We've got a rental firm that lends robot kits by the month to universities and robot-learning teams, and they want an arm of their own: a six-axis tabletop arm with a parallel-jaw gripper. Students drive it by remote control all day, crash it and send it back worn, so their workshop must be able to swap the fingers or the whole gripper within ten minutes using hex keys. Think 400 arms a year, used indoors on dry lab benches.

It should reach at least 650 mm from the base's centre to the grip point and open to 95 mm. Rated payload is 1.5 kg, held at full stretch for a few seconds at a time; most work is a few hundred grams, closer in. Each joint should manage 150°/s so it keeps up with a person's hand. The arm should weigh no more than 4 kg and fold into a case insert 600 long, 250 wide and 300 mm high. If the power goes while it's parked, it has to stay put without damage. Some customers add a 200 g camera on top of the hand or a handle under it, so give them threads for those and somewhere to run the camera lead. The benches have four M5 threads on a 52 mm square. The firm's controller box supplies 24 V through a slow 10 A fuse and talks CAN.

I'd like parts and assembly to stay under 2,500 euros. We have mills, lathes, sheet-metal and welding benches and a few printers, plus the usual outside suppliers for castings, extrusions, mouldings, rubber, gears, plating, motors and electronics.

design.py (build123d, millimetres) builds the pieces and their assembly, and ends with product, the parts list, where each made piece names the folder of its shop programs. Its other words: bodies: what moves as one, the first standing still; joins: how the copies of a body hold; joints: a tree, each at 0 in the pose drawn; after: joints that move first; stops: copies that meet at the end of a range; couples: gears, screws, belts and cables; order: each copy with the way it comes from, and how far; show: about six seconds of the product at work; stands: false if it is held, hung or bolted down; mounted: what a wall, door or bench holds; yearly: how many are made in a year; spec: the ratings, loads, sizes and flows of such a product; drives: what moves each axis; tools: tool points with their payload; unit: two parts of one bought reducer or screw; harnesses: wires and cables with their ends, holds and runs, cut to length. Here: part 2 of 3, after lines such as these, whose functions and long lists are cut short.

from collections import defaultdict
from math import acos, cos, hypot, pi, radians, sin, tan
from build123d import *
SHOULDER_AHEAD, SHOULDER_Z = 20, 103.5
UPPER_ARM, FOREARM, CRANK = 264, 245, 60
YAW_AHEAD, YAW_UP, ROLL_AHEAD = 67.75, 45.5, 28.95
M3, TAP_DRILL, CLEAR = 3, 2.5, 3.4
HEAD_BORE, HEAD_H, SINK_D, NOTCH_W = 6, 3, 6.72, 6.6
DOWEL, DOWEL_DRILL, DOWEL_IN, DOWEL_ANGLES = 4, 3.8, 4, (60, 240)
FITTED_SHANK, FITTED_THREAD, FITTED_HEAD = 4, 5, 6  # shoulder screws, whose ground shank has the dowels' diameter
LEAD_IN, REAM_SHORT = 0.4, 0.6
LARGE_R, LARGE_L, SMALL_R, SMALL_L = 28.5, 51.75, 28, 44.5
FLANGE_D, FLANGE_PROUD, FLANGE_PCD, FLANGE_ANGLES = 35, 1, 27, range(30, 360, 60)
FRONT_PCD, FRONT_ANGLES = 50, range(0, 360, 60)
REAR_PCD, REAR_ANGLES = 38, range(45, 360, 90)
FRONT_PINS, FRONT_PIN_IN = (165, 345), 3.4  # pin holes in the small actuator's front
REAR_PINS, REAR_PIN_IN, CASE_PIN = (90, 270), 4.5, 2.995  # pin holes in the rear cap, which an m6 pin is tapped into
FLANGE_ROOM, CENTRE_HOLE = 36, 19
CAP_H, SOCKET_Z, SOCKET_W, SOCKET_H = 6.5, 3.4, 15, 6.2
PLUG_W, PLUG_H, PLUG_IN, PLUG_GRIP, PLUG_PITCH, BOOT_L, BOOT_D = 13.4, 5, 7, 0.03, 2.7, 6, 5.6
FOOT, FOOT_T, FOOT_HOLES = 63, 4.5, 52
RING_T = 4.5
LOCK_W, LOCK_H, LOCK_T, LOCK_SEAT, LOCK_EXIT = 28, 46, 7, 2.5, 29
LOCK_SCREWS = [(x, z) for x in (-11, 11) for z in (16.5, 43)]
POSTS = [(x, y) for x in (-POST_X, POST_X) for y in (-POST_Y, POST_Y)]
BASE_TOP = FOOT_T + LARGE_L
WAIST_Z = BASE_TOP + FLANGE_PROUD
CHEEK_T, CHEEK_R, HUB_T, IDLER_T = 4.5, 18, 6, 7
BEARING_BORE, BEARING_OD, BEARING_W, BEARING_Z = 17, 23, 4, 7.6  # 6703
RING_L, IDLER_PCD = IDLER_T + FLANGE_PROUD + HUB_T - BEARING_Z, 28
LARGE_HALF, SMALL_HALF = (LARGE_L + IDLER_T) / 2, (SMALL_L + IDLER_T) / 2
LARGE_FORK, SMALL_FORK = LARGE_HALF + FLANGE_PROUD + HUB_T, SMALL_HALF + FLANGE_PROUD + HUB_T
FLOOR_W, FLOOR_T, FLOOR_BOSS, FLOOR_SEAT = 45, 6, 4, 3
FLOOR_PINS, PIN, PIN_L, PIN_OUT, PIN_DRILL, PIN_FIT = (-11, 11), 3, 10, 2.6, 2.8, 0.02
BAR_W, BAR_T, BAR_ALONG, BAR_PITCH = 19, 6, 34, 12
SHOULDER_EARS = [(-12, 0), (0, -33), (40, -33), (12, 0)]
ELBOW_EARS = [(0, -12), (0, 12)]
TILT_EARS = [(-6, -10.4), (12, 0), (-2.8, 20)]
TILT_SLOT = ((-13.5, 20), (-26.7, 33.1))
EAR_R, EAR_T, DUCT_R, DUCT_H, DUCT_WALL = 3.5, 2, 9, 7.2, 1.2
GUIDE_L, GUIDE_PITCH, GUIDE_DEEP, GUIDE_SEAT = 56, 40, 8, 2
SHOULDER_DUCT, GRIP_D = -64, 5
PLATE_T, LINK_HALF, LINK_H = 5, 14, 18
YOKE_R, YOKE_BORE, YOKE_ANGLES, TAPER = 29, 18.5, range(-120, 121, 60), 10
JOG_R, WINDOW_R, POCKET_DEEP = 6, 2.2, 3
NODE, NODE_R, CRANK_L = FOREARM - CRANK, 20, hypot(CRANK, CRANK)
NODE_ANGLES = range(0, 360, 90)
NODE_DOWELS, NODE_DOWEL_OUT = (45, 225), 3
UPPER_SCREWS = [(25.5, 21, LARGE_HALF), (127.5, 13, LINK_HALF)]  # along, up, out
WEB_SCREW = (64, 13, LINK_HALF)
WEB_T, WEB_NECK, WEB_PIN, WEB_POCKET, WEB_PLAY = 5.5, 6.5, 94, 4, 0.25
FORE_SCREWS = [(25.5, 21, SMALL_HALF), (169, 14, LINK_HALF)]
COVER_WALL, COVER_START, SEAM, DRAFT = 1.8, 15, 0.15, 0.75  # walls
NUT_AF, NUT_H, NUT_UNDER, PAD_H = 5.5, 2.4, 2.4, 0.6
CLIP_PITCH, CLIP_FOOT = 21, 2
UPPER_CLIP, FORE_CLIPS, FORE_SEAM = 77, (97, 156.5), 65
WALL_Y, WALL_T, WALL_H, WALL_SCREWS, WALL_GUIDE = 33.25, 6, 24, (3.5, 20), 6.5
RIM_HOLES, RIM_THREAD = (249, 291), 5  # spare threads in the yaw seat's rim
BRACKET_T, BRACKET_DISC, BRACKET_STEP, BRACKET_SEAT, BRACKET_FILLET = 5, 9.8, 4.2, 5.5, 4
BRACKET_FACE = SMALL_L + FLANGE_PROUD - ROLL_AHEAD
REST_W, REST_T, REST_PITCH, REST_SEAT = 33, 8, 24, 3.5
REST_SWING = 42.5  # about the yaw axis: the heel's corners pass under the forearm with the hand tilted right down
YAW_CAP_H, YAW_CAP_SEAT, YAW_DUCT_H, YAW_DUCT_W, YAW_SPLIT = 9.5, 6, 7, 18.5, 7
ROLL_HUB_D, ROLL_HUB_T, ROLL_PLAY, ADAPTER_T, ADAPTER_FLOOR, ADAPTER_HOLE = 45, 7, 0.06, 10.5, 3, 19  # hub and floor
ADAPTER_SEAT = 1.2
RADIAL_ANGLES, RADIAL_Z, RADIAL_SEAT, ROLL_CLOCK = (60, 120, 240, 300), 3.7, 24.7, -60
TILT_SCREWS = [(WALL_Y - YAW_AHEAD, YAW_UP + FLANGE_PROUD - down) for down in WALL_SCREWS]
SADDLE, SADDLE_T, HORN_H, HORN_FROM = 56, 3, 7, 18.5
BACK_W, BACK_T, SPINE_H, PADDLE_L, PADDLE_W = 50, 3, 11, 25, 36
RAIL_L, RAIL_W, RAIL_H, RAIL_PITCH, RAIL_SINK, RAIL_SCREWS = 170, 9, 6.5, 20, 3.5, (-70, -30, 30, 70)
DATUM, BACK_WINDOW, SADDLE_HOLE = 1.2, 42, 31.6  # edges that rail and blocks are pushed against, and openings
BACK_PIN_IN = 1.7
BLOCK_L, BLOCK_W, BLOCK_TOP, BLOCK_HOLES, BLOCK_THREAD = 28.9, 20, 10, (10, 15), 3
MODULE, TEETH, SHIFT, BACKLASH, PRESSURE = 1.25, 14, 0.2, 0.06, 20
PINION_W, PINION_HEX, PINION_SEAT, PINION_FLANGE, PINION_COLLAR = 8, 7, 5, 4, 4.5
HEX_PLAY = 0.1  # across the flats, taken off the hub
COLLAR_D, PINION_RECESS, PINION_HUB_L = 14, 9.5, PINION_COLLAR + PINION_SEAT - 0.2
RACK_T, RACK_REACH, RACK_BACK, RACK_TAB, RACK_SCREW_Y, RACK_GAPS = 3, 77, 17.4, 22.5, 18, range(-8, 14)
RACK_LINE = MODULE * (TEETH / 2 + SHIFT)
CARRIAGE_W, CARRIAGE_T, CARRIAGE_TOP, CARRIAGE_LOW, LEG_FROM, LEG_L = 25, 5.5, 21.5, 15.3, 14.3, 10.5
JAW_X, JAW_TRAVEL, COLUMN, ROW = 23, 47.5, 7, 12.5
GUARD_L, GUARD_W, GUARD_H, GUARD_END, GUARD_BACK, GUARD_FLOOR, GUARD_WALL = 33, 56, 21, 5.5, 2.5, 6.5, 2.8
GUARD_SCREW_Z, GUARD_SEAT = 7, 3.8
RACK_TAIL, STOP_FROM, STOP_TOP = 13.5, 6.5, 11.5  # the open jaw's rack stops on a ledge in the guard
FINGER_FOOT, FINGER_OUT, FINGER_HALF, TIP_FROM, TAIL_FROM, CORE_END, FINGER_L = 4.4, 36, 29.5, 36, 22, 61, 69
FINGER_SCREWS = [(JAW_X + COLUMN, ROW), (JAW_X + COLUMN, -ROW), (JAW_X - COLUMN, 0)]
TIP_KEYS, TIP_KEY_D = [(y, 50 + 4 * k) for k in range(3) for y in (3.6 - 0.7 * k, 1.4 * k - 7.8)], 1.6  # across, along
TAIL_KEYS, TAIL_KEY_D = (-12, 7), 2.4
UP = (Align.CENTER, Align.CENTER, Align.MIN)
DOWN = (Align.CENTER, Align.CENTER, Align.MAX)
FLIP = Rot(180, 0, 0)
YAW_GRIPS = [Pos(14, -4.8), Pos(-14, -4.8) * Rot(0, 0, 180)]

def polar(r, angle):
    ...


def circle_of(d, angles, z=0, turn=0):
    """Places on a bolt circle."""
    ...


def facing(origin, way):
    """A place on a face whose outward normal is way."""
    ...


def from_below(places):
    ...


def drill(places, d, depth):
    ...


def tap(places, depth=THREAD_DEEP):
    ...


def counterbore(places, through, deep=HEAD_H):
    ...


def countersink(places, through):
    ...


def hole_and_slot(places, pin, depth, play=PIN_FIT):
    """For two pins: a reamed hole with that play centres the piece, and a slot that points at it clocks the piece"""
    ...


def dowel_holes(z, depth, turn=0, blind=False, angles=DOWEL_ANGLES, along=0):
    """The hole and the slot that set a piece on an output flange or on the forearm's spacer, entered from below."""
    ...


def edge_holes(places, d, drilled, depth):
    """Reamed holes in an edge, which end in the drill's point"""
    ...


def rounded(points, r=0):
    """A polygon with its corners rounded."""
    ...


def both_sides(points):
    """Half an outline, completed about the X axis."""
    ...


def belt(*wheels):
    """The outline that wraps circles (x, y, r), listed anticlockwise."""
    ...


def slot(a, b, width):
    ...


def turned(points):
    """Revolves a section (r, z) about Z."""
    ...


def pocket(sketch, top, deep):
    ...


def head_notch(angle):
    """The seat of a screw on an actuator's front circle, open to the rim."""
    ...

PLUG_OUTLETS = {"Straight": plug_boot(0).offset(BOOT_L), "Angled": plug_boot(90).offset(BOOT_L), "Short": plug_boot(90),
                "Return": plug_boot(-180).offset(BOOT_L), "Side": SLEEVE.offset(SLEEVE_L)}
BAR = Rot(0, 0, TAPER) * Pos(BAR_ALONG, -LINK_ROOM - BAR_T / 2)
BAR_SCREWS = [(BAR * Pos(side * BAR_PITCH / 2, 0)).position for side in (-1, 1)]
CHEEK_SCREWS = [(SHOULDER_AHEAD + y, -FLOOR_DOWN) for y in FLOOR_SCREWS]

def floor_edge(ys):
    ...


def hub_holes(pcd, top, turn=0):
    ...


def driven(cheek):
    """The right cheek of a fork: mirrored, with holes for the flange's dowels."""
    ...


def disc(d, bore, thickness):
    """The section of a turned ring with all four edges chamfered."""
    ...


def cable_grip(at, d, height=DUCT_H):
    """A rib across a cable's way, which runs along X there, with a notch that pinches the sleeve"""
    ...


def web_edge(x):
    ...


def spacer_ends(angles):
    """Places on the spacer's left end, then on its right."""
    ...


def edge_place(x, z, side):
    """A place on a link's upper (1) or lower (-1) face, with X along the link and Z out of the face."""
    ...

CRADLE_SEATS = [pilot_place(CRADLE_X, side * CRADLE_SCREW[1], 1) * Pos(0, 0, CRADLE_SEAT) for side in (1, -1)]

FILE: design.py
# ---------------------------------------------------------------- Wrist

def tilt_cheek(pcd):
    with BuildPart() as p:
        extrude(belt((0, 0, CHEEK_R), *[(*at, 4) for at in TILT_SCREWS]), CHEEK_T)
        pocket(slot(*TILT_SLOT, 7), CHEEK_T, CHEEK_T)
        pocket(rounded([(-31, 22.5), (-27.5, 26), (-14.5, 13), (-19, 3)], WINDOW_R), CHEEK_T, 2.5)
        hub_holes(pcd, CHEEK_T)
        hole_and_slot([Pos(*at, CHEEK_T) for at in reversed(TILT_SCREWS)], DOWEL, CHEEK_T, play=0)
        drill([Pos(*at, CHEEK_T) for at in TILT_SCREWS], FITTED_HEAD + 0.4, HEAD_H)
        drill([Pos(*at, CHEEK_T) for at in TILT_EARS + [(-34.5, 34.7)]], M3, CHEEK_T)
    return p.part


def make_tilt_cheek_left():
    return tilt_cheek(IDLER_PCD)


def make_tilt_cheek_right():
    return driven(tilt_cheek(FLANGE_PCD))


def make_yaw_seat():
    """Ring under the yaw actuator's front face, with the wall that the tilt cheeks hold."""
    with BuildPart() as p:
        with BuildSketch() as s:
            Circle(SMALL_R)
            Rectangle(2 * SMALL_R, WALL_Y, align=(Align.CENTER, Align.MIN))
            with Locations((0, WALL_Y)):
                Rectangle(2 * SMALL_FORK, WALL_T)
            fillet(s.vertices().filter_by(lambda v: abs(abs(v.X) - SMALL_R) < 0.01 and v.Y > 1), 4.2)
            Circle(FLANGE_ROOM / 2, mode=Mode.SUBTRACT)
        extrude(amount=-RING_T)
        with Locations((0, WALL_Y)):
            Box(2 * SMALL_FORK, WALL_T, WALL_H, align=DOWN)
        for angle in (210, 270, 330):
            pocket(head_notch(angle), HEAD_H - RING_T, HEAD_H)
        drill(circle_of(FRONT_PCD, FRONT_ANGLES, 0, 90), CLEAR, RING_T)
        drill(from_below(circle_of(FRONT_PCD, (30, 90, 150), -RING_T)), HEAD_BORE, HEAD_H)
        ends = [facing((side * SMALL_FORK, WALL_Y, -down), (side, 0, 0)) for side in (1, -1) for down in WALL_SCREWS]
        tap(ends, FITTED_SHANK + FITTED_THREAD)
        edge_holes(ends, DOWEL, DOWEL_DRILL, FITTED_SHANK - 1)
        tap([Rot(0, 0, angle) * facing((SMALL_R, 0, -RING_T / 2), (1, 0, 0)) for angle in RIM_HOLES], RIM_THREAD)
        drill([facing((side * GUIDE_PITCH / 2, WALL_Y + WALL_T / 2, -WALL_GUIDE), (0, 1, 0)) for side in (1, -1)], M3, WALL_T)
    return p.part


def make_angle_bracket():
    """From the yaw actuator's flange, at its origin with Z downward, to the roll actuator's rear. Y points forward."""
    back = Plane((0, -BRACKET_FACE - BRACKET_T, YAW_UP), x_dir=(1, 0, 0), z_dir=(0, -1, 0))
    with BuildPart() as p:
        with BuildSketch(back) as plate:
            Circle(SMALL_R)
            Rectangle(FLANGE_D, YAW_UP - BRACKET_STEP, align=(Align.CENTER, Align.MAX))
            fillet(plate.vertices().filter_by(lambda v: -SMALL_R < v.Y < -1), 9)
        extrude(amount=-BRACKET_T)
        with Locations((0, 0, BRACKET_STEP)):
            Box(FLANGE_D, BRACKET_FACE, BRACKET_DISC - BRACKET_STEP, align=(Align.CENTER, Align.MAX, Align.MIN))
        fillet(p.edges().filter_by(Axis.X).sort_by_distance((0, -BRACKET_FACE, BRACKET_DISC))[0], BRACKET_FILLET)
        Cylinder(FLANGE_D / 2, BRACKET_DISC, align=UP)
        drill([Pos(0, 0, BRACKET_DISC)], CENTRE_HOLE, BRACKET_DISC)
        counterbore(circle_of(FLANGE_PCD, FLANGE_ANGLES, BRACKET_DISC + 2, 90), BRACKET_DISC + 2, BRACKET_DISC + 2 - BRACKET_SEAT)
        dowel_holes(0, DOWEL_IN + 0.5, 90, blind=True)
        drill([Location(back)], 16, BRACKET_T)
        counterbore([Location(back) * at for at in circle_of(REAR_PCD, REAR_ANGLES)], BRACKET_T)
        hole_and_slot([Location(back) * at for at in circle_of(REAR_PCD, REAR_PINS, 0, 90)], PIN, BRACKET_T)
        drill([Location(back) * at for at in circle_of(REST_PITCH, (0, 180))], M3, BRACKET_T)
    return p.part


def make_wrist_rest():
    """Heel behind the angle bracket that lies on the shoulder actuator when parked. X rearward, Y up from the roll axis."""
    shoulder = (FOREARM - UPPER_ARM + YAW_AHEAD - BRACKET_FACE - BRACKET_T, -CRANK)
    with BuildPart() as p:
        with BuildSketch() as s:
            add(rounded([(0, 5), (REST_T, 5), (REST_T, -16), (21, -33), (2, -50), (-4.5, -45), (-4.5, -SMALL_R - 0.5), (0, -SMALL_R - 0.5)]))
            with Locations(shoulder):
                Circle(LARGE_R + 0.3, mode=Mode.SUBTRACT)
            fillet(s.vertices().filter_by(lambda v: v.Y < -SMALL_R - 1 or v.X > 1), 1.5)
        extrude(amount=REST_W / 2, both=True)
        with BuildSketch(Plane.XZ), Locations((-BRACKET_FACE - BRACKET_T, 0)):
            Circle(REST_SWING)
        extrude(amount=CRANK, both=True, mode=Mode.INTERSECT)
        counterbore([facing((REST_T, 0, side * REST_PITCH / 2), (1, 0, 0)) for side in (1, -1)], REST_T, REST_T - REST_SEAT)
    return p.part


def make_yaw_cap():
    with BuildPart() as p:
        Cylinder(SMALL_R, YAW_CAP_H, align=UP)
        chamfer(p.edges().group_by(Axis.Z)[-1], 0.5)
        split(bisect_by=Plane((0, YAW_SPLIT, 0), z_dir=(0, -1, 0)))
        with BuildSketch() as ways:
            half = [(7, -32), (7, -9), (17.5, -9), (17.5, -17), (26, -26), (32, -26), (32, -0.5)]
            add(rounded(half + [(-x, y) for x, y in reversed(half)]))
            fillet(ways.vertices().filter_by(lambda v: abs(v.Y + 9) < 0.01), 4)
        extrude(amount=YAW_CAP_H - 2.7, mode=Mode.SUBTRACT)
        for at in YAW_GRIPS:
            add(cable_grip(at, GRIP_D))
        counterbore(circle_of(REAR_PCD, REAR_ANGLES[2:], YAW_CAP_H), YAW_CAP_H, YAW_CAP_H - YAW_CAP_SEAT)
    return p.part


def make_yaw_cable_duct():
    low = 0.3 - SMALL_L
    with BuildPart() as p:
        Cylinder(SMALL_R, YAW_DUCT_H, align=UP)
        split(bisect_by=Plane((0, YAW_SPLIT + 2 * SEAM, 0), z_dir=(0, 1, 0)))
        with BuildSketch(Plane.YZ) as spine:
            add(rounded([(24, YAW_DUCT_H), (38.5, YAW_DUCT_H), (38.5, -4), (36.2, -13), (36.2, low), (24, low)]))
            fillet(spine.vertices().group_by(Axis.X)[-1], 2.5)
        extrude(amount=YAW_DUCT_W / 2, both=True)
        Cylinder(SMALL_R + 0.2, SMALL_L, align=DOWN, mode=Mode.SUBTRACT)
        with Locations((0, SMALL_R)):
            Box(SOCKET_W, 13.6, SMALL_L, align=DOWN, mode=Mode.SUBTRACT)
        with BuildSketch(Plane.XZ.offset(-SMALL_R)), Locations((0, low)):
            RectangleRounded(SOCKET_W, 36, 3)  # cable's way out
        extrude(amount=-12, mode=Mode.SUBTRACT)
        counterbore(circle_of(REAR_PCD, REAR_ANGLES[:2], YAW_DUCT_H), YAW_DUCT_H)
    return p.part


def radial_places(r, z):
    return [Rot(0, 0, a) * facing((r, 0, z), (1, 0, 0)) for a in RADIAL_ANGLES]


def make_roll_hub():
    """Spigot on the roll actuator's flange that the gripper is pushed over"""
    d = ROLL_HUB_D - ROLL_PLAY
    with BuildPart() as p:
        revolve(disc(d, CENTRE_HOLE, ROLL_HUB_T), Axis.Z)
        counterbore(circle_of(FLANGE_PCD, FLANGE_ANGLES, ROLL_HUB_T), ROLL_HUB_T)
        dowel_holes(0, ROLL_HUB_T, ROLL_CLOCK)
        tap(radial_places(d / 2, RADIAL_Z))
    return p.part


def make_roll_adapter():
    """Cup over the roll hub, clocked by the flange's dowels; Z = 0 is its rim."""
    deep, bore = ADAPTER_T - ADAPTER_FLOOR, ROLL_HUB_D / 2
    with BuildPart() as p:
        turned([(bore + LEAD_IN, 0), (SMALL_R - LEAD_IN, 0), (SMALL_R, LEAD_IN), (SMALL_R, ADAPTER_T - LEAD_IN), (SMALL_R - LEAD_IN, ADAPTER_T),
                (ADAPTER_HOLE / 2, ADAPTER_T), (ADAPTER_HOLE / 2, deep), (bore, deep), (bore, LEAD_IN)])
        counterbore(from_below(circle_of(REAR_PCD, REAR_ANGLES, deep)), ADAPTER_FLOOR, ADAPTER_FLOOR - ADAPTER_SEAT)
        dowel_holes(deep, ADAPTER_FLOOR, ROLL_CLOCK)
        hole_and_slot(circle_of(REAR_PCD, REAR_PINS, ADAPTER_T, 90), PIN, ADAPTER_FLOOR)
        counterbore(radial_places(SMALL_R, deep - ROLL_HUB_T + RADIAL_Z), SMALL_R - bore + 0.5, SMALL_R - RADIAL_SEAT)
    return p.part


# ---------------------------------------------------------------- Gripper

def saddle():
    """A plate on the gripper actuator's face with four horns round its body, tapped for camera mount and handle."""
    top = SADDLE_T + HORN_H
    with BuildPart() as p:
        with BuildSketch() as s:
            Rectangle(SADDLE, SADDLE)
            Rectangle(SADDLE, 2 * HORN_FROM, mode=Mode.SUBTRACT)
            Circle(SMALL_R - 0.1)
            fillet(s.vertices().filter_by(lambda v: abs(v.X) < SADDLE / 2 - 1), WINDOW_R)
        extrude(amount=SADDLE_T)
        with BuildSketch(Plane.XY.offset(SADDLE_T)):
            Rectangle(SADDLE, SADDLE)
            Rectangle(SADDLE, 2 * HORN_FROM, mode=Mode.SUBTRACT)
            Rectangle(22, SADDLE, mode=Mode.SUBTRACT)
            Circle(SMALL_R + 0.2, mode=Mode.SUBTRACT)
        extrude(amount=HORN_H)
        corners = [(a, b) for a in (1, -1) for b in (1, -1)]
        tap([facing((a * 23.5, b * SADDLE / 2, top - 2.8), (0, b, 0)) for a, b in corners], 5)
        tap([facing((a * SADDLE / 2, b * 24.5, 3.2), (a, 0, 0)) for a, b in corners], 5)
    return p.part


def make_rear_saddle():
    with BuildPart() as p:
        add(saddle())
        drill([Pos(0, 0, SADDLE_T)], SADDLE_HOLE, SADDLE_T)
        drill(circle_of(REAR_PCD, [*REAR_ANGLES, *REAR_PINS], SADDLE_T, 90), CLEAR, SADDLE_T)
    return p.part


def make_front_saddle():
    with BuildPart() as p:
        add(saddle())
        drill([Pos(0, 0, SADDLE_T)], FLANGE_ROOM, SADDLE_T)
        drill(circle_of(FRONT_PCD, [*FRONT_ANGLES, *[-a for a in FRONT_PINS]], SADDLE_T, 90), CLEAR, SADDLE_T)
    return p.part


def make_rail_backplate():
    """Pinned to the actuator's front, with an edge along its spine that sets the rail on the pinion's centre line."""
    spine = rounded([(-RAIL_L / 2, -RAIL_W / 2), (RAIL_L / 2, -RAIL_W / 2), (RAIL_L / 2, RAIL_W / 2 + DATUM), (-RAIL_L / 2, RAIL_W / 2 + DATUM)])
    with BuildPart() as p:
        with BuildSketch() as s:
            Rectangle(BACK_W, SADDLE)
            add(spine)
            with GridLocations(RAIL_L - PADDLE_L, 0, 2, 1):
                Rectangle(PADDLE_L, PADDLE_W)
            fillet(s.vertices(), WINDOW_R)
            with GridLocations(RAIL_L - PADDLE_L, 23, 2, 2), GridLocations(0, 5.6, 1, 2):
                SlotOverall(PADDLE_L - 6, 4.4, mode=Mode.SUBTRACT)
        extrude(amount=BACK_T)
        extrude(spine, SPINE_H + DATUM)
        pocket(rounded(both_sides([(-RAIL_L, RAIL_W / 2), (RAIL_L, RAIL_W / 2)])), SPINE_H + DATUM, DATUM)
        with BuildSketch() as window:
            Circle(BACK_WINDOW / 2)
            Rectangle(FLANGE_ROOM, SADDLE, mode=Mode.INTERSECT)
            fillet(window.vertices(), 5.2)
        extrude(amount=SPINE_H + DATUM, mode=Mode.SUBTRACT)
        pins = from_below(circle_of(FRONT_PCD, FRONT_PINS, 0, 90))
        hole_and_slot(pins, PIN, BACK_PIN_IN)
        drill(pins, PIN_DRILL, BACK_PIN_IN + REAM_SHORT)
        drill(circle_of(FRONT_PCD, FRONT_ANGLES, BACK_T, 90), CLEAR, BACK_T)
        drill([Pos(side * k * RAIL_PITCH, 0, SPINE_H) for side in (1, -1) for k in (1.5, 2.5, 3.5)], M3, SPINE_H)
        tap([facing((side * RAIL_L / 2, 0, GUARD_SCREW_Z), (side, 0, 0)) for side in (1, -1)])
    return p.part


def rail_section(play=0):
    half, waist = RAIL_W / 2 + play, 3.7 + play
    side = [(half, -play), (half, 3.4 + play), (waist, 4 + play), (waist, 4.8 - play), (half, 5.4 - play), (half, RAIL_H + play)]
    return Plane.YZ * rounded(side + [(-y, z) for y, z in reversed(side)])


def make_rail():
    with BuildPart() as p:
        extrude(rail_section(), RAIL_L / 2, both=True)
        holes = [Pos((k - 3.5) * RAIL_PITCH, 0, RAIL_H) for k in range(8)]
        drill(holes, 3.5, RAIL_H)
        drill(holes, HEAD_BORE, RAIL_SINK)
    return p.part


def block_holes(z):
    return [Pos(a * BLOCK_HOLES[0] / 2, b * BLOCK_HOLES[1] / 2, z) for a in (1, -1) for b in (1, -1)]


def make_guide_block():
    with BuildPart() as p:
        with Locations((0, 0, 2)):
            Box(18.9, BLOCK_W, BLOCK_TOP - 2, align=UP)
            Box(25, BLOCK_W - 0.4, BLOCK_TOP - 2.3, align=UP)
            Box(BLOCK_L - 1.6, BLOCK_W - 1, BLOCK_TOP - 2.6, align=UP)
        with Locations((0, 4.5, 8), (0, -4.5, 8)):
            Cylinder(1.2, BLOCK_L, rotation=(0, 90, 0))  # wiper screws
        extrude(rail_section(0.03), BLOCK_L, both=True, mode=Mode.SUBTRACT)
        drill(block_holes(BLOCK_TOP), M3, BLOCK_THREAD)
    return p.part


def make_pinion_hub():
    """Flange with a hexagon for the pinion"""
    with BuildPart() as p:
        Cylinder(FLANGE_D / 2, PINION_FLANGE, align=UP)
        Cylinder(COLLAR_D / 2, PINION_COLLAR, align=UP)
        with BuildSketch():
            RegularPolygon((PINION_HEX - HEX_PLAY) / 2, 6, major_radius=False)
        extrude(amount=PINION_HUB_L)
        drill([Pos(0, 0, PINION_HUB_L)], 4, PINION_HUB_L)
        countersink(circle_of(FLANGE_PCD, FLANGE_ANGLES, PINION_FLANGE), PINION_FLANGE)
        dowel_holes(0, 2.5, blind=True)
    return p.part


def make_pinion():
    """14 involute teeth of module 1.25 on a hexagon bore"""
    pitch = MODULE * TEETH / 2
    base, tip, root = pitch * cos(radians(PRESSURE)), RACK_LINE + MODULE, RACK_LINE - 1.25 * MODULE
    thick = MODULE * (pi / 2 + 2 * SHIFT * tan(radians(PRESSURE))) - BACKLASH

    def half_angle(r):
        roll = acos(min(base / r, 1))
        return (thick / 2 / pitch + tan(radians(PRESSURE)) - radians(PRESSURE) - tan(roll) + roll) * 180 / pi

    radii = [base + (tip - base) * (k / 4) ** 2 for k in range(5)]
    with BuildPart() as p:
        with BuildSketch():
            with BuildLine():
                for k in range(TEETH):
                    a, foot = k * 360 / TEETH, half_angle(base)
                    for side in (-1, 1):
                        Line(polar(root, a + side * foot), polar(base, a + side * foot))
                        Spline(*[polar(r, a + side * half_angle(r)) for r in radii])
                    CenterArc((0, 0), tip, a - half_angle(tip), 2 * half_angle(tip))
                    CenterArc((0, 0), root, a + foot, 360 / TEETH - 2 * foot)
            make_face()
            RegularPolygon(PINION_HEX / 2, 6, major_radius=False, mode=Mode.SUBTRACT)
        extrude(amount=PINION_W)
        drill([Pos(0, 0, PINION_W)], PINION_RECESS, PINION_W - PINION_SEAT)
    return p.part


def rack_blank():
    """X = 0 is the middle of its carriage, Y = 0 the rail's centre line."""
    half, tips = CARRIAGE_W / 2, RACK_LINE - MODULE
    with BuildPart() as p:
        with BuildSketch() as s:
            add(rounded([(-RACK_TAIL, tips), (RACK_REACH, tips), (RACK_REACH, RACK_BACK), (half, RACK_BACK), (half, RACK_TAB), (-RACK_TAIL, RACK_TAB)]))
            fillet(s.vertices().filter_by(lambda v: v.Y > RACK_LINE), 2.2)
        extrude(amount=RACK_T)
        countersink(from_below([Pos(x, RACK_SCREW_Y) for x in (-COLUMN, COLUMN)]), RACK_T)
    return p.part


def make_rack():
    half, lean = (pi * MODULE / 2 + BACKLASH) / 2, tan(radians(PRESSURE)) * 1.25 * MODULE
    gap = rounded([(-half - lean, -1.25 * MODULE), (half + lean, -1.25 * MODULE), (half - lean, 1.25 * MODULE), (lean - half, 1.25 * MODULE)])
    with BuildPart() as p:
        add(rack_blank())
        with BuildSketch(), Locations(*[(JAW_X + k * pi * MODULE, RACK_LINE) for k in RACK_GAPS]):
            add(gap)
        extrude(amount=RACK_T, mode=Mode.SUBTRACT)
    return p.part


def make_carriage():
    half = CARRIAGE_W / 2
    with BuildPart() as p:
        face = rounded([(-half, -CARRIAGE_LOW), (half, -CARRIAGE_LOW), (half, CARRIAGE_TOP), (-half, CARRIAGE_TOP)], 2)
        extrude(Plane.XY.offset(-LEG_L) * face, LEG_L + CARRIAGE_T)
        pocket(rounded([(-20, -20), (20, -20), (20, LEG_FROM), (-20, LEG_FROM)]), -DATUM, LEG_L)
        pocket(rounded([(-20, -20), (20, -20), (20, BLOCK_W / 2), (-20, BLOCK_W / 2)]), 0, DATUM)
        pocket(rounded([(-7.5, 20), (7.5, 20), (7.5, 15.2), (2.5, 12.5), (-2.5, 12.5), (-7.5, 15.2)], WINDOW_R), CARRIAGE_T, 2.5)
        drill([Pos(0, 0, CARRIAGE_T)], 9, CARRIAGE_T)
        counterbore(block_holes(CARRIAGE_T), CARRIAGE_T)
        drill([Pos(x, y, CARRIAGE_T) for x in (-COLUMN, COLUMN) for y in (-ROW, 0, ROW)], M3, CARRIAGE_T + DATUM)
        tap(from_below([Pos(x, RACK_SCREW_Y, -LEG_L) for x in (-COLUMN, COLUMN)]))
    return p.part


def make_rail_guard():
    """Pushed over the backplate's paddle. X = 0 is the rail's end. A ledge stops the rack, and the boss is bevelled clear of the guide block."""
    half, inner, top, mouth = GUARD_W / 2, GUARD_W / 2 - GUARD_WALL, GUARD_H - GUARD_BACK, GUARD_END - GUARD_L
    end = GUARD_END - GUARD_WALL
    with BuildPart() as tray:
        extrude(Plane.XY.offset(GUARD_FLOOR) * rounded(both_sides([(mouth - 5, inner), (end - 3, inner), (end, inner - 3)])), GUARD_H)
        chamfer(tray.edges().group_by(Axis.Z)[0], 1.8)
        pocket(rounded(both_sides([(0, 8), (GUARD_END, 14)])), 2 * GUARD_H, 2 * GUARD_H)
        stop = JAW_X + JAW_TRAVEL + RACK_TAIL - RAIL_L / 2
        for side in (1, -1):
            pocket(rounded([(stop, side * STOP_FROM), (GUARD_END, side * STOP_FROM), (GUARD_END, side * half), (stop, side * half)]), STOP_TOP, STOP_TOP)
        extrude(Plane.XZ * rounded([(-0.3, top - 3), (1.2, top), (-0.3, top)]), BLOCK_W / 2, both=True)
    with BuildPart() as p:
        extrude(Plane.XY.offset(-GUARD_BACK) * rounded(both_sides([(mouth, half), (GUARD_END - 4, half), (GUARD_END, half - 4)])), GUARD_H)
        side = [(half - 8, -GUARD_BACK), (half + 1, 9 - GUARD_BACK), (half + 1, top)]
        extrude(Plane.YZ * rounded(side + [(-y, z) for y, z in reversed(side)]), GUARD_L, both=True, mode=Mode.INTERSECT)
        plan = [(mouth, -GUARD_BACK), (GUARD_END - 3, -GUARD_BACK), (GUARD_END, 3 - GUARD_BACK), (GUARD_END, top), (mouth + 6, top), (mouth, top - 6)]
        extrude(Plane.XZ * rounded(plan), GUARD_W, both=True, mode=Mode.INTERSECT)
        add(tray.part, mode=Mode.SUBTRACT)
        Box(GUARD_L, PADDLE_W + 0.5, BACK_T + 0.3, align=(Align.MAX, Align.CENTER, Align.MIN), mode=Mode.SUBTRACT)
        Box(GUARD_L, RAIL_W + 2 * DATUM + 0.5, SPINE_H, align=(Align.MAX, Align.CENTER, Align.MIN), mode=Mode.SUBTRACT)
        counterbore([facing((GUARD_END, 0, GUARD_SCREW_Z), (1, 0, 0))], GUARD_END, GUARD_END - GUARD_SEAT)
        drill([Pos(RAIL_SCREWS[-1] - RAIL_L / 2, 0)], CLEAR, GUARD_BACK)
    return p.part


def finger_form():
    """Finger and tip as one shape. X = 0 is the gripper's middle, Z = 0 the carriage's face."""
    with BuildPart() as p:
        with BuildSketch():
            RectangleRounded(2 * FINGER_OUT, 2 * FINGER_HALF, 7)
        extrude(amount=FINGER_L)
        with BuildSketch(Plane.YZ) as side:
            add(rounded([(-FINGER_HALF, 0), (FINGER_HALF, 0), (FINGER_HALF, 1), (14.5, 16), (10.8, TIP_FROM), (5, FINGER_L),
                         (-5.8, FINGER_L), (-17.3, TIP_FROM), (-FINGER_HALF, 1)]))
            fillet(side.vertices().group_by(Axis.Y)[-1], 2)
            fillet(side.vertices().sort_by_distance((14.5, 16))[0], 8)
        extrude(amount=FINGER_OUT, mode=Mode.INTERSECT)
        with BuildSketch(Plane.XZ) as plan:
            add(rounded([(7, 0), (FINGER_OUT, 0), (FINGER_OUT, FINGER_FOOT), (27.2, FINGER_FOOT), (13.7, TIP_FROM),
                         (3.9, FINGER_L + 1), (0.05, FINGER_L + 1), (0.05, 56)]))
        extrude(amount=FINGER_HALF, both=True, mode=Mode.INTERSECT)
        with Locations((2.1, -0.4, FINGER_L)):
            Cone(0.25, 0.5, 0.6, align=DOWN, mode=Mode.SUBTRACT)  # dimple that marks the tip's centre
    return p.part


def finger_core():
    """All that stays finger under the silicone, which is moulded through two rows of holes and into two undercut grooves"""
    neck, heel = Vector(4, 0, TIP_FROM), Vector(5.8, 0, TAIL_FROM)
    with BuildPart() as p:
        extrude(Plane.XZ * rounded([(neck.X, TIP_FROM), (12.7, TIP_FROM), (5.5, CORE_END), (1.2, CORE_END)]), FINGER_HALF, both=True)
        extrude(Plane.YZ * rounded([(-16.2, TIP_FROM), (9.7, TIP_FROM), (5.3, CORE_END), (-7.5, CORE_END)]), FINGER_OUT, mode=Mode.INTERSECT)
        drill([facing((FINGER_OUT, y, z), (1, 0, 0)) for y, z in TIP_KEYS], TIP_KEY_D, FINGER_OUT)
        root = [(-10, -1), (50, -1), (50, TIP_FROM), (neck.X, TIP_FROM), (heel.X, TAIL_FROM), (-10, TAIL_FROM)]
        extrude(Plane.XZ * rounded(root), 40, both=True)
        with BuildSketch(Plane.XY.offset(TAIL_FROM)), Locations(*[(heel.X + 0.8, y) for y in TAIL_KEYS]):
            Circle(TAIL_KEY_D / 2)
        extrude(amount=8, dir=neck - heel, mode=Mode.SUBTRACT)
    return p.part

def make_finger_left():
    with BuildPart() as p:
        add(finger_form())
        add(finger_core(), mode=Mode.INTERSECT)
        # The back is scooped out between its two rims, in steps that leave ribs beside the middle screw
        wide = [(38, 20), (27.5, 20), (23.8, 16.3), (23.3, 11.2), (16.5, 5.8), (16.5, -5.8), (23.3, -13.5), (23.8, -19.5), (27.5, -23.3), (38, -23.3)]
        slim = [(25, 8.5), (15, 8.5), (13.8, 7.3), (13.6, 5.3), (12.9, 4.2), (12.9, -4.2), (13.6, -9), (13.8, -13.5), (15, -14.7), (25, -14.7)]
        loft([Plane.XY.offset(FINGER_FOOT) * rounded(wide, 3.5), Plane.XY.offset(TIP_FROM - 2) * rounded(slim, 1.2)], ruled=True, mode=Mode.SUBTRACT)
        drill([Pos(*FINGER_SCREWS[2], TIP_FROM - 2)], 6.6, TIP_FROM - 2 - FINGER_FOOT)
        drill([Pos(*FINGER_SCREWS[2], TIP_FROM)], 4.2, 2)  # the key's way past the rim
        drill([Pos(*at, FINGER_FOOT) for at in FINGER_SCREWS], CLEAR, FINGER_FOOT)
    return p.part


def make_fingertip_left():
    with BuildPart() as p:
        add(finger_form())
        add(finger_core(), mode=Mode.SUBTRACT)
    return p.part


def other_hand(piece):
    with BuildPart() as p:
        add(piece)
        mirror(about=Plane.YZ, mode=Mode.REPLACE)
    return p.part


def make_finger_right():
    return other_hand(make_finger_left())


def make_fingertip_right():
    return other_hand(make_fingertip_left())


# ---------------------------------------------------------------- Standard parts

def screw(d, length, head, key, deep):
    """head: its section (r, z) from the shank outward and up to the top."""
    top = head[-1][1]
    with BuildPart() as p:
        turned([(0, -length), (d / 2 - 0.35, -length), (d / 2, 0.35 - length), *head, (0, top)])
        with BuildSketch(Plane.XY.offset(top)):
            RegularPolygon(key / 2, 6, major_radius=False)
        extrude(amount=-deep, mode=Mode.SUBTRACT)
    return p.part


def make_cap_screw(length):
    return screw(M3, length, [(1.5, 0), (2.75, 0), (2.75, 2.7), (2.5, HEAD_H)], 2.5, 1.65)


def make_shoulder_screw():
    shank, head = DOWEL / 2 - 0.005, FITTED_HEAD / 2
    section = [(M3 / 2, -FITTED_SHANK), (shank, -FITTED_SHANK), (shank, 0), (head, 0), (head, HEAD_H - 0.3), (head - 0.3, HEAD_H)]
    return screw(M3, FITTED_SHANK + FITTED_THREAD, section, 2, 1.65)


def make_button_screw(d, length):
    return screw(d, length, [(r * d, z * d) for r, z in ((0.5, 0), (0.95, 0), (0.95, 0.1), (0.76, 0.36), (0.42, 0.55))], {3: 2, 4: 2.5}[d], d / 3)


def make_countersunk_screw(length):
    return screw(M3, length, [(M3 / 2, (M3 - SINK_D) / 2), (SINK_D / 2, 0)], 2, 1.3)


def tapping_screw(d, length, head):
    top = head[-1][1]
    with BuildPart() as p:
        turned([(0, -length), (0.2, -length), (d / 2, 0.8 * d - length), *head, (0, top)])
        with Locations(Pos(0, 0, top), Pos(0, 0, top) * Rot(0, 0, 90)):
            Box(0.9 * d, 0.6, 0.35 * d, align=DOWN, mode=Mode.SUBTRACT)
    return p.part


def make_pan_tapping_screw(d, length, head_d, head_h):
    return tapping_screw(d, length, [(d / 2, 0), (head_d / 2, 0), (head_d / 2, 0.6 * head_h), (head_d / 3, head_h)])


def make_countersunk_tapping_screw(d, length, head_d):
    return tapping_screw(d, length, [(d / 2, (d - head_d) / 2), (head_d / 2, 0)])


def make_nut():
    with BuildPart() as p:
        with BuildSketch():
            RegularPolygon(NUT_AF / 2, 6, major_radius=False)
            Circle(M3 / 2, mode=Mode.SUBTRACT)
        extrude(amount=NUT_H)
    return p.part


def make_ring(bore, outside, height):
    with BuildPart() as p:
        Cylinder(outside / 2, height, align=UP)
        Cylinder(bore / 2, height, align=UP, mode=Mode.SUBTRACT)
    return p.part


def make_dowel(d, length):
    with BuildPart() as p:
        Cylinder(d / 2, length, align=UP)
        chamfer(p.edges().filter_by(GeomType.CIRCLE), d / 10)
    return p.part


# ---------------------------------------------------------------- Where each copy sits, in the order of assembly
# Screws in tapped metal take medium threadlocker. Rail and carriages are pushed against their datum edges, which sets the racks' mesh.
# The link covers' screws go into their nuts dry, at 0.15 N m, so that the covers neither crack nor creep

SHOULDER = Location(Plane((0, -SHOULDER_AHEAD, SHOULDER_Z), x_dir=(0, 1, 0), z_dir=(1, 0, 0)))
ELBOW = SHOULDER * Pos(UPPER_ARM, 0) * Rot(0, 0, 180)
CRANK_FRAME = ELBOW * Rot(0, 0, -45)
TILT = SHOULDER * Pos(UPPER_ARM - FOREARM, CRANK)
YAW = Pos(TILT.position) * Pos(0, -YAW_AHEAD, YAW_UP)
ROLL = Location(Plane(YAW.position + (0, -ROLL_AHEAD, -YAW_UP), x_dir=(1, 0, 0), z_dir=(0, -1, 0)))
REAR_SADDLE = ROLL * Pos(0, 0, ROLL_HUB_T + ADAPTER_FLOOR)
PINION_FACE = REAR_SADDLE * Pos(0, 0, SADDLE_T + SMALL_L + FLANGE_PROUD) * Rot(0, 0, 90)
BACKPLATE = REAR_SADDLE * Pos(0, 0, 2 * SADDLE_T + SMALL_L)
RAIL = BACKPLATE * Pos(0, 0, SPINE_H)
FINGERS = RAIL * Pos(0, 0, BLOCK_TOP + CARRIAGE_T)
LEFT, RIGHT, REAR, FRONT, ABOVE, BELOW = (1, 0, 0), (-1, 0, 0), (0, 1, 0), (0, -1, 0), (0, 0, 1), (0, 0, -1)

PLACES, BODIES, JOINS = defaultdict(list), defaultdict(list), []


def point(at):
    return [round(v, 3) for v in at.position]


def heading(at):
    return [round(v, 4) for v in at.z_axis.direction]


def fit(piece, body, *places):
    """Enters copies of a piece on a body, and gives their names."""
    names = [f"{piece}-{len(PLACES[piece]) + k + 1}" for k in range(len(places))]
    PLACES[piece] += places
    BODIES[body] += names
    return names


def put(copies, way=ABOVE, travel=40):
    return {"put": copies, "from": way, "travel": travel}


def group(name, *steps):
    return {"group": name, "steps": list(steps)}


def screws(piece, body, frame, places):
    places = [frame * at for at in places]
    return put(fit(piece, body, *places), heading(places[0]), 18)


class Actuator:
    """One bought servo actuator between two bodies. case and output are the frames of its two halves."""

    def __init__(self, joint, size, on, moves, case, output=None):
        self.joint, self.size, self.on, self.moves, self.case = joint, size, on, moves, case
        self.r, self.length = (LARGE_R, LARGE_L) if size == "Large" else (SMALL_R, SMALL_L)
        output = case if output is None else output
        self.face = output * Pos(0, 0, self.length + FLANGE_PROUD)
        parts = [(name, on, case) for name in ("housing", "rear cap", "driver board", "stator", "ring gear", "rotor bearing", "output bearing")]
        parts += [("rotor", f"{joint} rotor", case), ("output", moves, output)]
        if size == "Large":
            parts += [("second ring gear", on, case), ("first carrier", f"{joint} carrier", case)]
        self.parts = {name: fit(f"{size} actuator {name}", body, at)[0] for name, body, at in parts}
        self.copies, self.ends = list(self.parts.values()), {}

    def dowels(self, length):
        pins = fit(f"Dowel 4x{length}", self.moves, *[self.face * at for at in circle_of(FLANGE_PCD, DOWEL_ANGLES, -DOWEL_IN)])
        JOINS.extend([pin, self.parts["output"], "press"] for pin in pins)  # m6 in H7, tapped in and then shut in
        return put(pins, heading(self.face), 18)

    def pins(self, length, front=False):
        """The two pins that centre and clock a piece on the case."""
        places = circle_of(FRONT_PCD, FRONT_PINS, self.length - FRONT_PIN_IN) if front else from_below(circle_of(REAR_PCD, REAR_PINS, REAR_PIN_IN))
        pins = fit(f"Dowel 3x{length}", self.on, *[self.case * at for at in places])
        JOINS.extend([pin, self.parts["housing" if front else "rear cap"], "press"] for pin in pins)
        return put(pins, heading(self.case * places[0]), 15)

    def plug(self, role, angle, kind):
        """Plugs the socket at that angle, and notes where the cable leaves the plug."""
        mouth = self.case * Rot(0, 0, angle) * Pos(self.r, 0, SOCKET_Z)
        plug, outlet = fit(f"{kind} plug", self.on, mouth), mouth * Location(PLUG_OUTLETS[kind])
        JOINS.append([plug[0], self.parts["driver board"], "press"])  # held by its spring contacts, and pulled by hand
        wires = GridLocations(PLUG_PITCH, 0, 4, 1) if kind == "Short" else circle_of(BOOT_D / 2, (0, 180, 90, 270))
        self.ends[role] = {"on": self.parts["driver board"], "drawn": plug[0], "by": "XT30 2+2", "at": point(outlet), "out": heading(outlet),
                           "row": heading(outlet * Rot(0, 90, 0)), "pins": {str(pin): point(outlet * at) for pin, at in enumerate(wires, 1)}}
        return put(plug, heading(mouth * Rot(0, 90, 0)), PLUG_IN + 1)


waist = Actuator("waist", "Large", "base", "fork", Pos(0, 0, FOOT_T) * Rot(0, 0, 90))
LARGE_REAR, SMALL_REAR = Pos(0, 0, LARGE_HALF - IDLER_T) * FLIP, Pos(0, 0, SMALL_HALF - IDLER_T) * FLIP
shoulder = Actuator("shoulder", "Large", "upper arm", "fork", SHOULDER * LARGE_REAR)
elbow = Actuator("elbow", "Large", "upper arm", "forearm", ELBOW * LARGE_REAR, CRANK_FRAME * LARGE_REAR * Rot(0, 0, 90))
tilt = Actuator("tilt", "Small", "forearm", "tilt bracket", TILT * SMALL_REAR)
yaw = Actuator("yaw", "Small", "tilt bracket", "yaw bracket", YAW * Pos(0, 0, SMALL_L + FLANGE_PROUD) * FLIP * Rot(0, 0, 90))
ROLL_REAR = ROLL * Pos(0, 0, -SMALL_L - FLANGE_PROUD)
roll = Actuator("wrist roll", "Small", "yaw bracket", "hand", ROLL_REAR * Rot(0, 0, 90), ROLL_REAR * Rot(0, 0, ROLL_CLOCK))
grip = Actuator("gripper", "Small", "hand", "pinion", REAR_SADDLE * Pos(0, 0, SADDLE_T) * Rot(0, 0, 90))
ACTUATORS = [waist, shoulder, elbow, tilt, yaw, roll, grip]
UPRIGHTS = [Rot(0, 0, turn) * Location(Plane.XZ.offset(FOOT / 2)) for turn in (0, 180)]

floor_pins = fit("Dowel 3x10", "fork", *[Pos(0, 0, WAIST_Z) * at * Pos(0, 0, PIN_OUT - PIN_L) for at in floor_edge(FLOOR_PINS)])
JOINS.extend([pin, "Fork floor-1", "press"] for pin in floor_pins)

base_steps = [
    group("fork floor", put(fit("Fork floor", "fork", Pos(0, 0, WAIST_Z))), put(floor_pins[:2], LEFT, 15), put(floor_pins[2:], RIGHT, 15)),
    group("base",
          put(waist.copies),
          put(fit("Base foot", "base", Location()), BELOW),
          screws("Countersunk screw M3x8", "base", Location(), from_below(circle_of(REAR_PCD, REAR_ANGLES))),
          put(fit("Base upright", "base", *UPRIGHTS), ABOVE, 70),
          screws("Countersunk screw M3x10", "base", Location(), from_below([Pos(*at) for at in POSTS])),
          put(fit("Base top plate", "base", Pos(0, 0, BASE_TOP))),
          screws("Cap screw M3x6", "base", Pos(0, 0, BASE_TOP), circle_of(FRONT_PCD, FRONT_ANGLES, RING_T - HEAD_H, 90)),
          screws("Cap screw M3x8", "base", Pos(0, 0, BASE_TOP), [Pos(*at, RING_T - HEAD_H) for at in POSTS]),
          waist.dowels(8),
          put(["@fork floor"]),
          screws("Cap screw M3x8", "fork", waist.face, circle_of(FLANGE_PCD, FLANGE_ANGLES, FLOOR_SEAT)),
          waist.plug("in", 0, "Angled")),
    {"put": ["@base"]},
]


def drive_group(unit, crossing, inner=None):
    """A crosswise actuator. The jumper that crosses its joint is plugged in, and the idler hub goes on over it."""
    rear = unit.case * FLIP
    return group(f"{unit.joint} drive",
                 put(unit.copies), unit.pins(8), unit.plug(crossing, 180, "Return"), put(fit("Idler hub", unit.on, rear), LEFT),
                 screws("Cap screw M3x8", unit.on, rear, circle_of(REAR_PCD, REAR_ANGLES, IDLER_T - HEAD_H)),
                 *([unit.plug(inner, 0, "Straight")] if inner else []))


def tie_group(name, piece, body, at, dowel, places):
    """A cross tie with two dowels pressed into each side."""
    tie, pins = fit(piece, body, at), fit(dowel, body, *[at * place for place in places])
    JOINS.extend([pin, tie[0], "press"] for pin in pins)
    return group(name, put(tie), *[put(pins[k:k + 2], heading(at * places[k]), 15) for k in (0, 2)])


def side_group(name, link, body, frames, cover_screws):
    """A side plate with the covers that lie against it."""
    inward = heading(frames[0] * FLIP)
    steps = [put(fit(f"{link} plate", body, frames[0]))]
    for frame in frames:
        steps.append(put(fit(f"{link} cover", body, frame), inward))
        for side in (1, -1):
            nuts = [frame * Pos(x, side * y, z - NUT_UNDER - NUT_H) * Rot(0, 0, 90) for x, y, z in cover_screws]
            steps.append(put(fit("Nut M3", body, *nuts), heading(frame * Rot(-90 * side, 0, 0)), 15))
        steps.append(screws("Cap screw M3x8", body, frame, [Pos(x, side * y, z + PLATE_T - HEAD_H) for x, y, z in cover_screws for side in (1, -1)]))
    return group(name, *steps)


def yoke_seats(half):
    return circle_of(FRONT_PCD, YOKE_ANGLES, half + PLATE_T - HEAD_H)


def drive_steps(unit, frame, half):
    """Screws the right plate to an actuator, and fits the drive hub."""
    return [screws("Cap screw M3x6", unit.on, frame * FLIP, yoke_seats(half)), unit.dowels(12), put(fit("Drive hub", unit.moves, unit.face), RIGHT)]


def idler_steps(unit, frame, half, hub):
    """Screws the left plate to the idler hub; bearing and ring go on over the jumper's free plug."""
    at = unit.case * FLIP * Pos(0, 0, BEARING_Z)
    inner, outer = fit("Idler bearing inner ring", unit.on, at), fit("Idler bearing outer ring", unit.moves, at)
    ring = fit("Idler ring", unit.moves, unit.face * FLIP * Pos(0, 0, FLANGE_PROUD + unit.length + BEARING_Z))
    JOINS.append([inner[0], hub, "press"])
    return [screws("Cap screw M3x8", unit.on, frame, yoke_seats(half)), put(inner + outer, LEFT), put(ring, LEFT)]


def clip_steps(body, places):
    feet = [at * Pos(0, side * CLIP_PITCH / 2, CLIP_FOOT) for at in places for side in (1, -1)]
    return [put(fit("Cable clip", body, *places), heading(places[0])), screws("Tapping screw 2.9x9.5", body, Location(), feet)]


def guide_steps(body, at):
    return [put(fit("Cable guide", body, at), heading(at), 15), screws("Button screw M3x6", body, at, circle_of(GUIDE_PITCH, (0, 180), GUIDE_SEAT))]


def hub_screws(unit, fork):
    """The screw circles of a fork's driven cheek and of its idler cheek."""
    drive, idler = (circle_of(pcd, FLANGE_ANGLES, CHEEK_T - HEAD_H) for pcd in (FLANGE_PCD, IDLER_PCD))
    return [screws("Cap screw M3x12", unit.moves, unit.face * Pos(0, 0, HUB_T), drive),
            screws("Cap screw M3x6", unit.moves, unit.face * FLIP * Pos(0, 0, 2 * fork - HUB_T), idler)]


def cheek_screws(piece, body, frame, fork, places):
    return [screws(piece, body, frame, [Pos(x, y) * side * Pos(0, 0, fork + CHEEK_T - HEAD_H) for x, y in places]) for side in (FLIP, Location())]


WEBS = {name: SHOULDER * Pos(0, side * WEB_SCREW[1]) * Rot(90 * side, 0, 0) for name, side in (("upper web", 1), ("lower web", -1))}
WEB_SEATS = [Pos(x, side * WEB_SCREW[1], LINK_HALF + PLATE_T - HEAD_H) for x in (WEB_SCREW[0], UPPER_ARM - WEB_SCREW[0]) for side in (1, -1)]
upper_arm_steps = [
    drive_group(shoulder, "in", "out"), drive_group(elbow, "out", "in"),
    *[tie_group(name, "Upper arm web", "upper arm", at, "Dowel 3x10", [hole * Pos(0, 0, PIN_OUT - PIN_L) for hole in web_edge(WEB_PIN)])
      for name, at in WEBS.items()],
    side_group("upper arm right", "Upper arm", "upper arm", [SHOULDER * FLIP, ELBOW * FLIP], UPPER_SCREWS),
    side_group("upper arm left", "Upper arm", "upper arm", [SHOULDER, ELBOW], UPPER_SCREWS),
    group("upper arm",
          put(["@upper arm right"]), *[put([f"@{name}"], LEFT) for name in WEBS], screws("Cap screw M3x8", "upper arm", SHOULDER * FLIP, WEB_SEATS),
          put(["@shoulder drive"], LEFT, 80), put(["@elbow drive"], LEFT, 80),
          *drive_steps(shoulder, SHOULDER, LARGE_HALF), *drive_steps(elbow, ELBOW, LARGE_HALF),
          put(["@upper arm left"], LEFT, 60), screws("Cap screw M3x8", "upper arm", SHOULDER, WEB_SEATS),
          *idler_steps(shoulder, SHOULDER, LARGE_HALF, "Idler hub-1"), *idler_steps(elbow, ELBOW, LARGE_HALF, "Idler hub-2"),
          *clip_steps("upper arm", [SHOULDER * edge_place(x, 0, -1) for x in (UPPER_CLIP, UPPER_ARM - UPPER_CLIP)]),
          put(fit("Forearm rest", "upper arm", SHOULDER)),
          screws("Tapping screw 2x6", "upper arm", SHOULDER, CRADLE_SEATS)),
    group("rest bar", put(fit("Rest bar", "fork", SHOULDER * BAR)),
          *guide_steps("fork", SHOULDER * BAR * Location(Plane((BAR_W / 2, 0, 0), x_dir=(0, 0, 1), z_dir=(1, 0, 0))))),
]
fork_screws = cheek_screws("Cap screw M3x8", "fork", SHOULDER, LARGE_FORK, CHEEK_SCREWS + [(at.X, at.Y) for at in BAR_SCREWS])
shoulder_screws = hub_screws(shoulder, LARGE_FORK)
upper_arm_steps += [
    put(fit("Shoulder cheek right", "fork", SHOULDER * FLIP * Pos(0, 0, LARGE_FORK)), RIGHT), put(["@rest bar"], LEFT, 90), fork_screws[0],
    put(["@upper arm"], LEFT, 100), shoulder_screws[0],
    put(fit("Shoulder cheek left", "fork", SHOULDER * Pos(0, 0, LARGE_FORK)), LEFT), fork_screws[1], shoulder_screws[1],
    waist.plug("out", 180, "Short"),
]

node_screws = cheek_screws("Cap screw M3x12", "forearm", TILT * Pos(NODE, 0), LINK_HALF + PLATE_T, [polar(FLANGE_PCD / 2, a) for a in NODE_ANGLES])
elbow_screws = hub_screws(elbow, LARGE_FORK)
forearm_steps = [
    drive_group(tilt, "out"),
    tie_group("spacer", "Forearm spacer", "forearm", TILT * Pos(NODE, 0, -LINK_HALF), "Dowel 4x12", [at * Pos(0, 0, -DOWEL_IN) for at in spacer_ends(NODE_DOWELS)]),
    side_group("forearm right", "Forearm", "forearm", [TILT * FLIP], FORE_SCREWS),
    side_group("forearm left", "Forearm", "forearm", [TILT], FORE_SCREWS),
    group("forearm",
          put(["@forearm left"]), put(["@tilt drive"], RIGHT, 80), *idler_steps(tilt, TILT, SMALL_HALF, "Idler hub-3"), put(["@spacer"], RIGHT)),
    put(["@forearm"], ABOVE, 80),  # laid on its rest, and open on the right until its jumper is plugged
    put(fit("Elbow idler cheek", "forearm", CRANK_FRAME * Pos(0, 0, PLATE_T)), LEFT), elbow_screws[1], node_screws[1],
    tilt.plug("in", 0, "Straight"),
    put(["@forearm right"], RIGHT, 60), *drive_steps(tilt, TILT, SMALL_HALF),
    put(fit("Elbow cheek", "forearm", CRANK_FRAME * FLIP * Pos(0, 0, PLATE_T)), RIGHT), elbow_screws[0], node_screws[0],
    *clip_steps("forearm", [TILT * edge_place(x, 0, 1) for x in FORE_CLIPS]),
]

SEAT = YAW * Pos(0, 0, FLANGE_PROUD)
BRACKET_BACK = roll.case * Pos(0, 0, -BRACKET_T) * FLIP
HEEL = Location(Plane(BRACKET_BACK.position, x_dir=(0, 1, 0), z_dir=(1, 0, 0)))
seat_screws = cheek_screws("Shoulder screw 4x4", "tilt bracket", TILT, SMALL_FORK, TILT_SCREWS)
tilt_screws = hub_screws(tilt, SMALL_FORK)
wrist_steps = [
    group("roll drive", put(roll.copies), roll.pins(8), roll.plug("in", 0, "Angled")),
    group("wrist",
          put(yaw.copies),
          put(fit("Yaw seat", "tilt bracket", SEAT), BELOW),
          screws("Cap screw M3x6", "tilt bracket", SEAT * FLIP, circle_of(FRONT_PCD, FRONT_ANGLES, RING_T - HEAD_H, 90)),
          *guide_steps("tilt bracket", SEAT * Location(Plane((0, WALL_Y + WALL_T / 2, -WALL_GUIDE), x_dir=(1, 0, 0), z_dir=REAR))),
          yaw.dowels(8),
          put(fit("Angle bracket", "yaw bracket", YAW * FLIP), BELOW),
          screws("Cap screw M3x10", "yaw bracket", yaw.face, circle_of(FLANGE_PCD, FLANGE_ANGLES, BRACKET_SEAT)),
          put(["@roll drive"], FRONT, 60),
          screws("Cap screw M3x6", "yaw bracket", BRACKET_BACK, circle_of(REAR_PCD, REAR_ANGLES, -HEAD_H)),
          put(fit("Wrist rest", "yaw bracket", HEEL), REAR),
          screws("Cap screw M3x8", "yaw bracket", BRACKET_BACK, circle_of(REST_PITCH, (90, 270), REST_SEAT)),
          roll.dowels(14),
          put(fit("Roll hub", "hand", ROLL), FRONT),
          screws("Cap screw M3x8", "hand", ROLL, circle_of(FLANGE_PCD, FLANGE_ANGLES, ROLL_HUB_T - HEAD_H)),
          yaw.plug("out", 0, "Return")),
    put(fit("Tilt cheek right", "tilt bracket", TILT * FLIP * Pos(0, 0, SMALL_FORK)), RIGHT), tilt_screws[0],
    put(["@wrist"], FRONT, 70), seat_screws[0],
    put(fit("Tilt cheek left", "tilt bracket", TILT * Pos(0, 0, SMALL_FORK)), LEFT), seat_screws[1], tilt_screws[1],
    yaw.plug("in", 180, "Short"),
]

JAWS = {"right jaw": RAIL * Pos(-JAW_X, 0), "left jaw": RAIL * Rot(0, 0, 180) * Pos(-JAW_X, 0)}
GUARDS = [BACKPLATE * Rot(0, 0, turn) * Pos(RAIL_L / 2, 0) for turn in (0, 180)]
PINION_TOP = PINION_FACE * Pos(0, 0, PINION_COLLAR + PINION_SEAT)


def carriage_group(jaw):
    rack = JAWS[jaw] * Pos(0, 0, BLOCK_TOP - LEG_L - RACK_T)
    return group(f"{jaw} carriage",
                 put(fit("Carriage", jaw, JAWS[jaw] * Pos(0, 0, BLOCK_TOP))), put(fit("Rack", jaw, rack), REAR),
                 screws("Countersunk screw M3x8", jaw, rack, from_below([Pos(x, RACK_SCREW_Y) for x in (-COLUMN, COLUMN)])))


def finger_group(hand):
    finger, tip = fit(f"Finger {hand}", f"{hand} jaw", FINGERS), fit(f"Fingertip {hand}", f"{hand} jaw", FINGERS)
    JOINS.append([tip[0], finger[0], "overmould"])
    return group(f"{hand} finger", put(finger), put(tip, FRONT))


def finger_steps(hand, side):
    return [put([f"@{hand} finger"], FRONT, 80), screws("Cap screw M3x8", f"{hand} jaw", FINGERS, [Pos(side * x, y, FINGER_FOOT) for x, y in FINGER_SCREWS])]


gripper_steps = [
    *[carriage_group(jaw) for jaw in JAWS], finger_group("left"), finger_group("right"),
    group("gripper",
          put(grip.copies), grip.pins(10), grip.pins(8, front=True),
          put(fit("Rear saddle", "hand", REAR_SADDLE), REAR),
          put(fit("Roll adapter", "hand", REAR_SADDLE * Pos(0, 0, -ADAPTER_T)), REAR),
          screws("Button screw M3x8", "hand", REAR_SADDLE, from_below(circle_of(REAR_PCD, REAR_ANGLES, -ADAPTER_SEAT))),
          grip.dowels(6),
          put(fit("Pinion hub", "pinion", PINION_FACE), FRONT),
          screws("Countersunk screw M3x8", "pinion", PINION_FACE, circle_of(FLANGE_PCD, FLANGE_ANGLES, PINION_FLANGE)),
          put(fit("Pinion", "pinion", PINION_FACE * Pos(0, 0, PINION_COLLAR)), FRONT),
          put(fit("Washer M4", "pinion", PINION_TOP), FRONT),
          screws("Button screw M4x8", "pinion", PINION_TOP, [Pos(0, 0, 0.8)]),
          put(fit("Front saddle", "hand", BACKPLATE * FLIP), FRONT),
          put(fit("Rail backplate", "hand", BACKPLATE), FRONT),
          screws("Button screw M3x10", "hand", BACKPLATE, circle_of(FRONT_PCD, (30, 150, 210, 330), BACK_T)),
          put(fit("Rail", "hand", RAIL) + [fit("Guide block", jaw, at)[0] for jaw, at in JAWS.items()], FRONT),
          {**screws("Cap screw M3x8", "hand", RAIL, [Pos(x, 0, RAIL_H - RAIL_SINK) for x in RAIL_SCREWS]),
           "aside": {"Guide block-1": [-27, 0, 0], "Guide block-2": [27, 0, 0]}},
          put(["@right jaw carriage"], ABOVE, 60), put(["@left jaw carriage"], BELOW, 60),
          *[screws("Cap screw M3x5", jaw, at, block_holes(BLOCK_TOP + CARRIAGE_T - HEAD_H)) for jaw, at in JAWS.items()],
          *[put(fit("Rail guard", "hand", at), way) for at, way in zip(GUARDS, (LEFT, RIGHT))],
          *[screws("Button screw M3x10", "hand", at, [facing((GUARD_SEAT, 0, GUARD_SCREW_Z), (1, 0, 0))]) for at in GUARDS],
          *[screws("Button screw M3x6", "hand", at, from_below([Pos(RAIL_SCREWS[-1] - RAIL_L / 2, 0, -GUARD_BACK)])) for at in GUARDS],
          *finger_steps("left", 1), *finger_steps("right", -1),
          grip.plug("in", 0, "Side")),
    put(["@gripper"], FRONT),
    *[screws("Cap screw M3x8", "hand", ROLL, [at]) for at in radial_places(RADIAL_SEAT, RADIAL_Z)],
]


def cover_steps(piece, body, at, ears, seat=EAR_T, screw_name="Button screw M3x6"):
    return [put(fit(piece, body, at), heading(at), 20), screws(screw_name, body, at, [Pos(*ear, seat) for ear in ears])]


YAW_TOP = Pos(yaw.case.position)
SHOULDER_SIDE, ELBOW_SIDE = SHOULDER * Pos(0, 0, LARGE_FORK + CHEEK_T), CRANK_FRAME * Pos(0, 0, LARGE_FORK + CHEEK_T)
TILT_SIDE = TILT * Pos(0, 0, SMALL_FORK + CHEEK_T)
closing_steps = [
    *[step for at in UPRIGHTS for step in cover_steps("Cable lock", "base", at, LOCK_SCREWS, LOCK_SEAT, "Cap screw M3x6")],
    *cover_steps("Shoulder cable cover", "fork", SHOULDER_SIDE, SHOULDER_EARS),
    *cover_steps("Hub cap", "fork", SHOULDER * FLIP * Pos(0, 0, LARGE_FORK + CHEEK_T), SHOULDER_EARS[::3]),
    *cover_steps("Elbow cable cover", "forearm", ELBOW_SIDE, ELBOW_EARS),
    *cover_steps("Tilt cable cover", "tilt bracket", TILT_SIDE, TILT_EARS),
    put(fit("Yaw cable duct", "tilt bracket", YAW_TOP), ABOVE, 60),
    screws("Cap screw M3x8", "tilt bracket", YAW_TOP, circle_of(REAR_PCD, REAR_ANGLES[:2], YAW_DUCT_H - HEAD_H)),
    *cover_steps("Yaw cap", "tilt bracket", YAW_TOP, [polar(REAR_PCD / 2, a) for a in REAR_ANGLES[2:]], YAW_CAP_SEAT, "Cap screw M3x10"),
]


# ---------------------------------------------------------------- Wiring
# One rail: 24 V from the controller box, whose supply gives 25 A for two arms, so 12.5 A an arm at its peak, through 15 A plugs.
# At rated torque and full speed a large actuator draws 1.9 A, a wrist actuator 0.8 A and the gripper's 1.3 A: 9.4 A in all.
# Stalled at peak torque they draw 2.6 A and 1.4 A, 12 A for the six axes; the controller slows moves and holds back stalled axes to keep within the fuse's 10 A
# The box must hold a slow 10 A fuse, the switch that cuts all drives, and a CAN terminator; the gripper's driver has its own switched in
# Power wires are 1 mm2 silicone, good for 18 A, and AWG20, good for 12 A, through the elbow's long turn: this fuse guards the whole chain.
# Each motor and its two encoders are wired to the driver inside their actuator. There are no brakes, fans or other sensors.
# 24 V and CAN are chained: arm lead, waist, shoulder, elbow, tilt, yaw, and from the yaw cap to roll and to gripper.
# The CAN pair is twisted, and goes to each plug's two small contacts. The last two leads are spliced to one in their plug's boot
# Jumpers are soldered from tagged wires, potted and tested on the bench. One that crosses an idler is led through it by its free plug.
# There its slack takes a part of the joint's turn, and its loose wires take the rest as twist.

POWER, FINE_POWER, SIGNAL = "1 mm2 black silicone", "AWG20 black silicone", "AWG26 black silicone twisted"


def bus(start, end, amps, power=POWER):
    cores = [("+24V", power, amps), ("GND", power, amps), ("CAN_H", SIGNAL, 0.05), ("CAN_L", SIGNAL, 0.05)]
    return [[net, f"{start}.{pin}", f"{end}.{pin}", wire, load] for pin, (net, wire, load) in enumerate(cores, 1)]


def way(frame, *points):
    return [point(frame * Pos(*at)) for at in points]
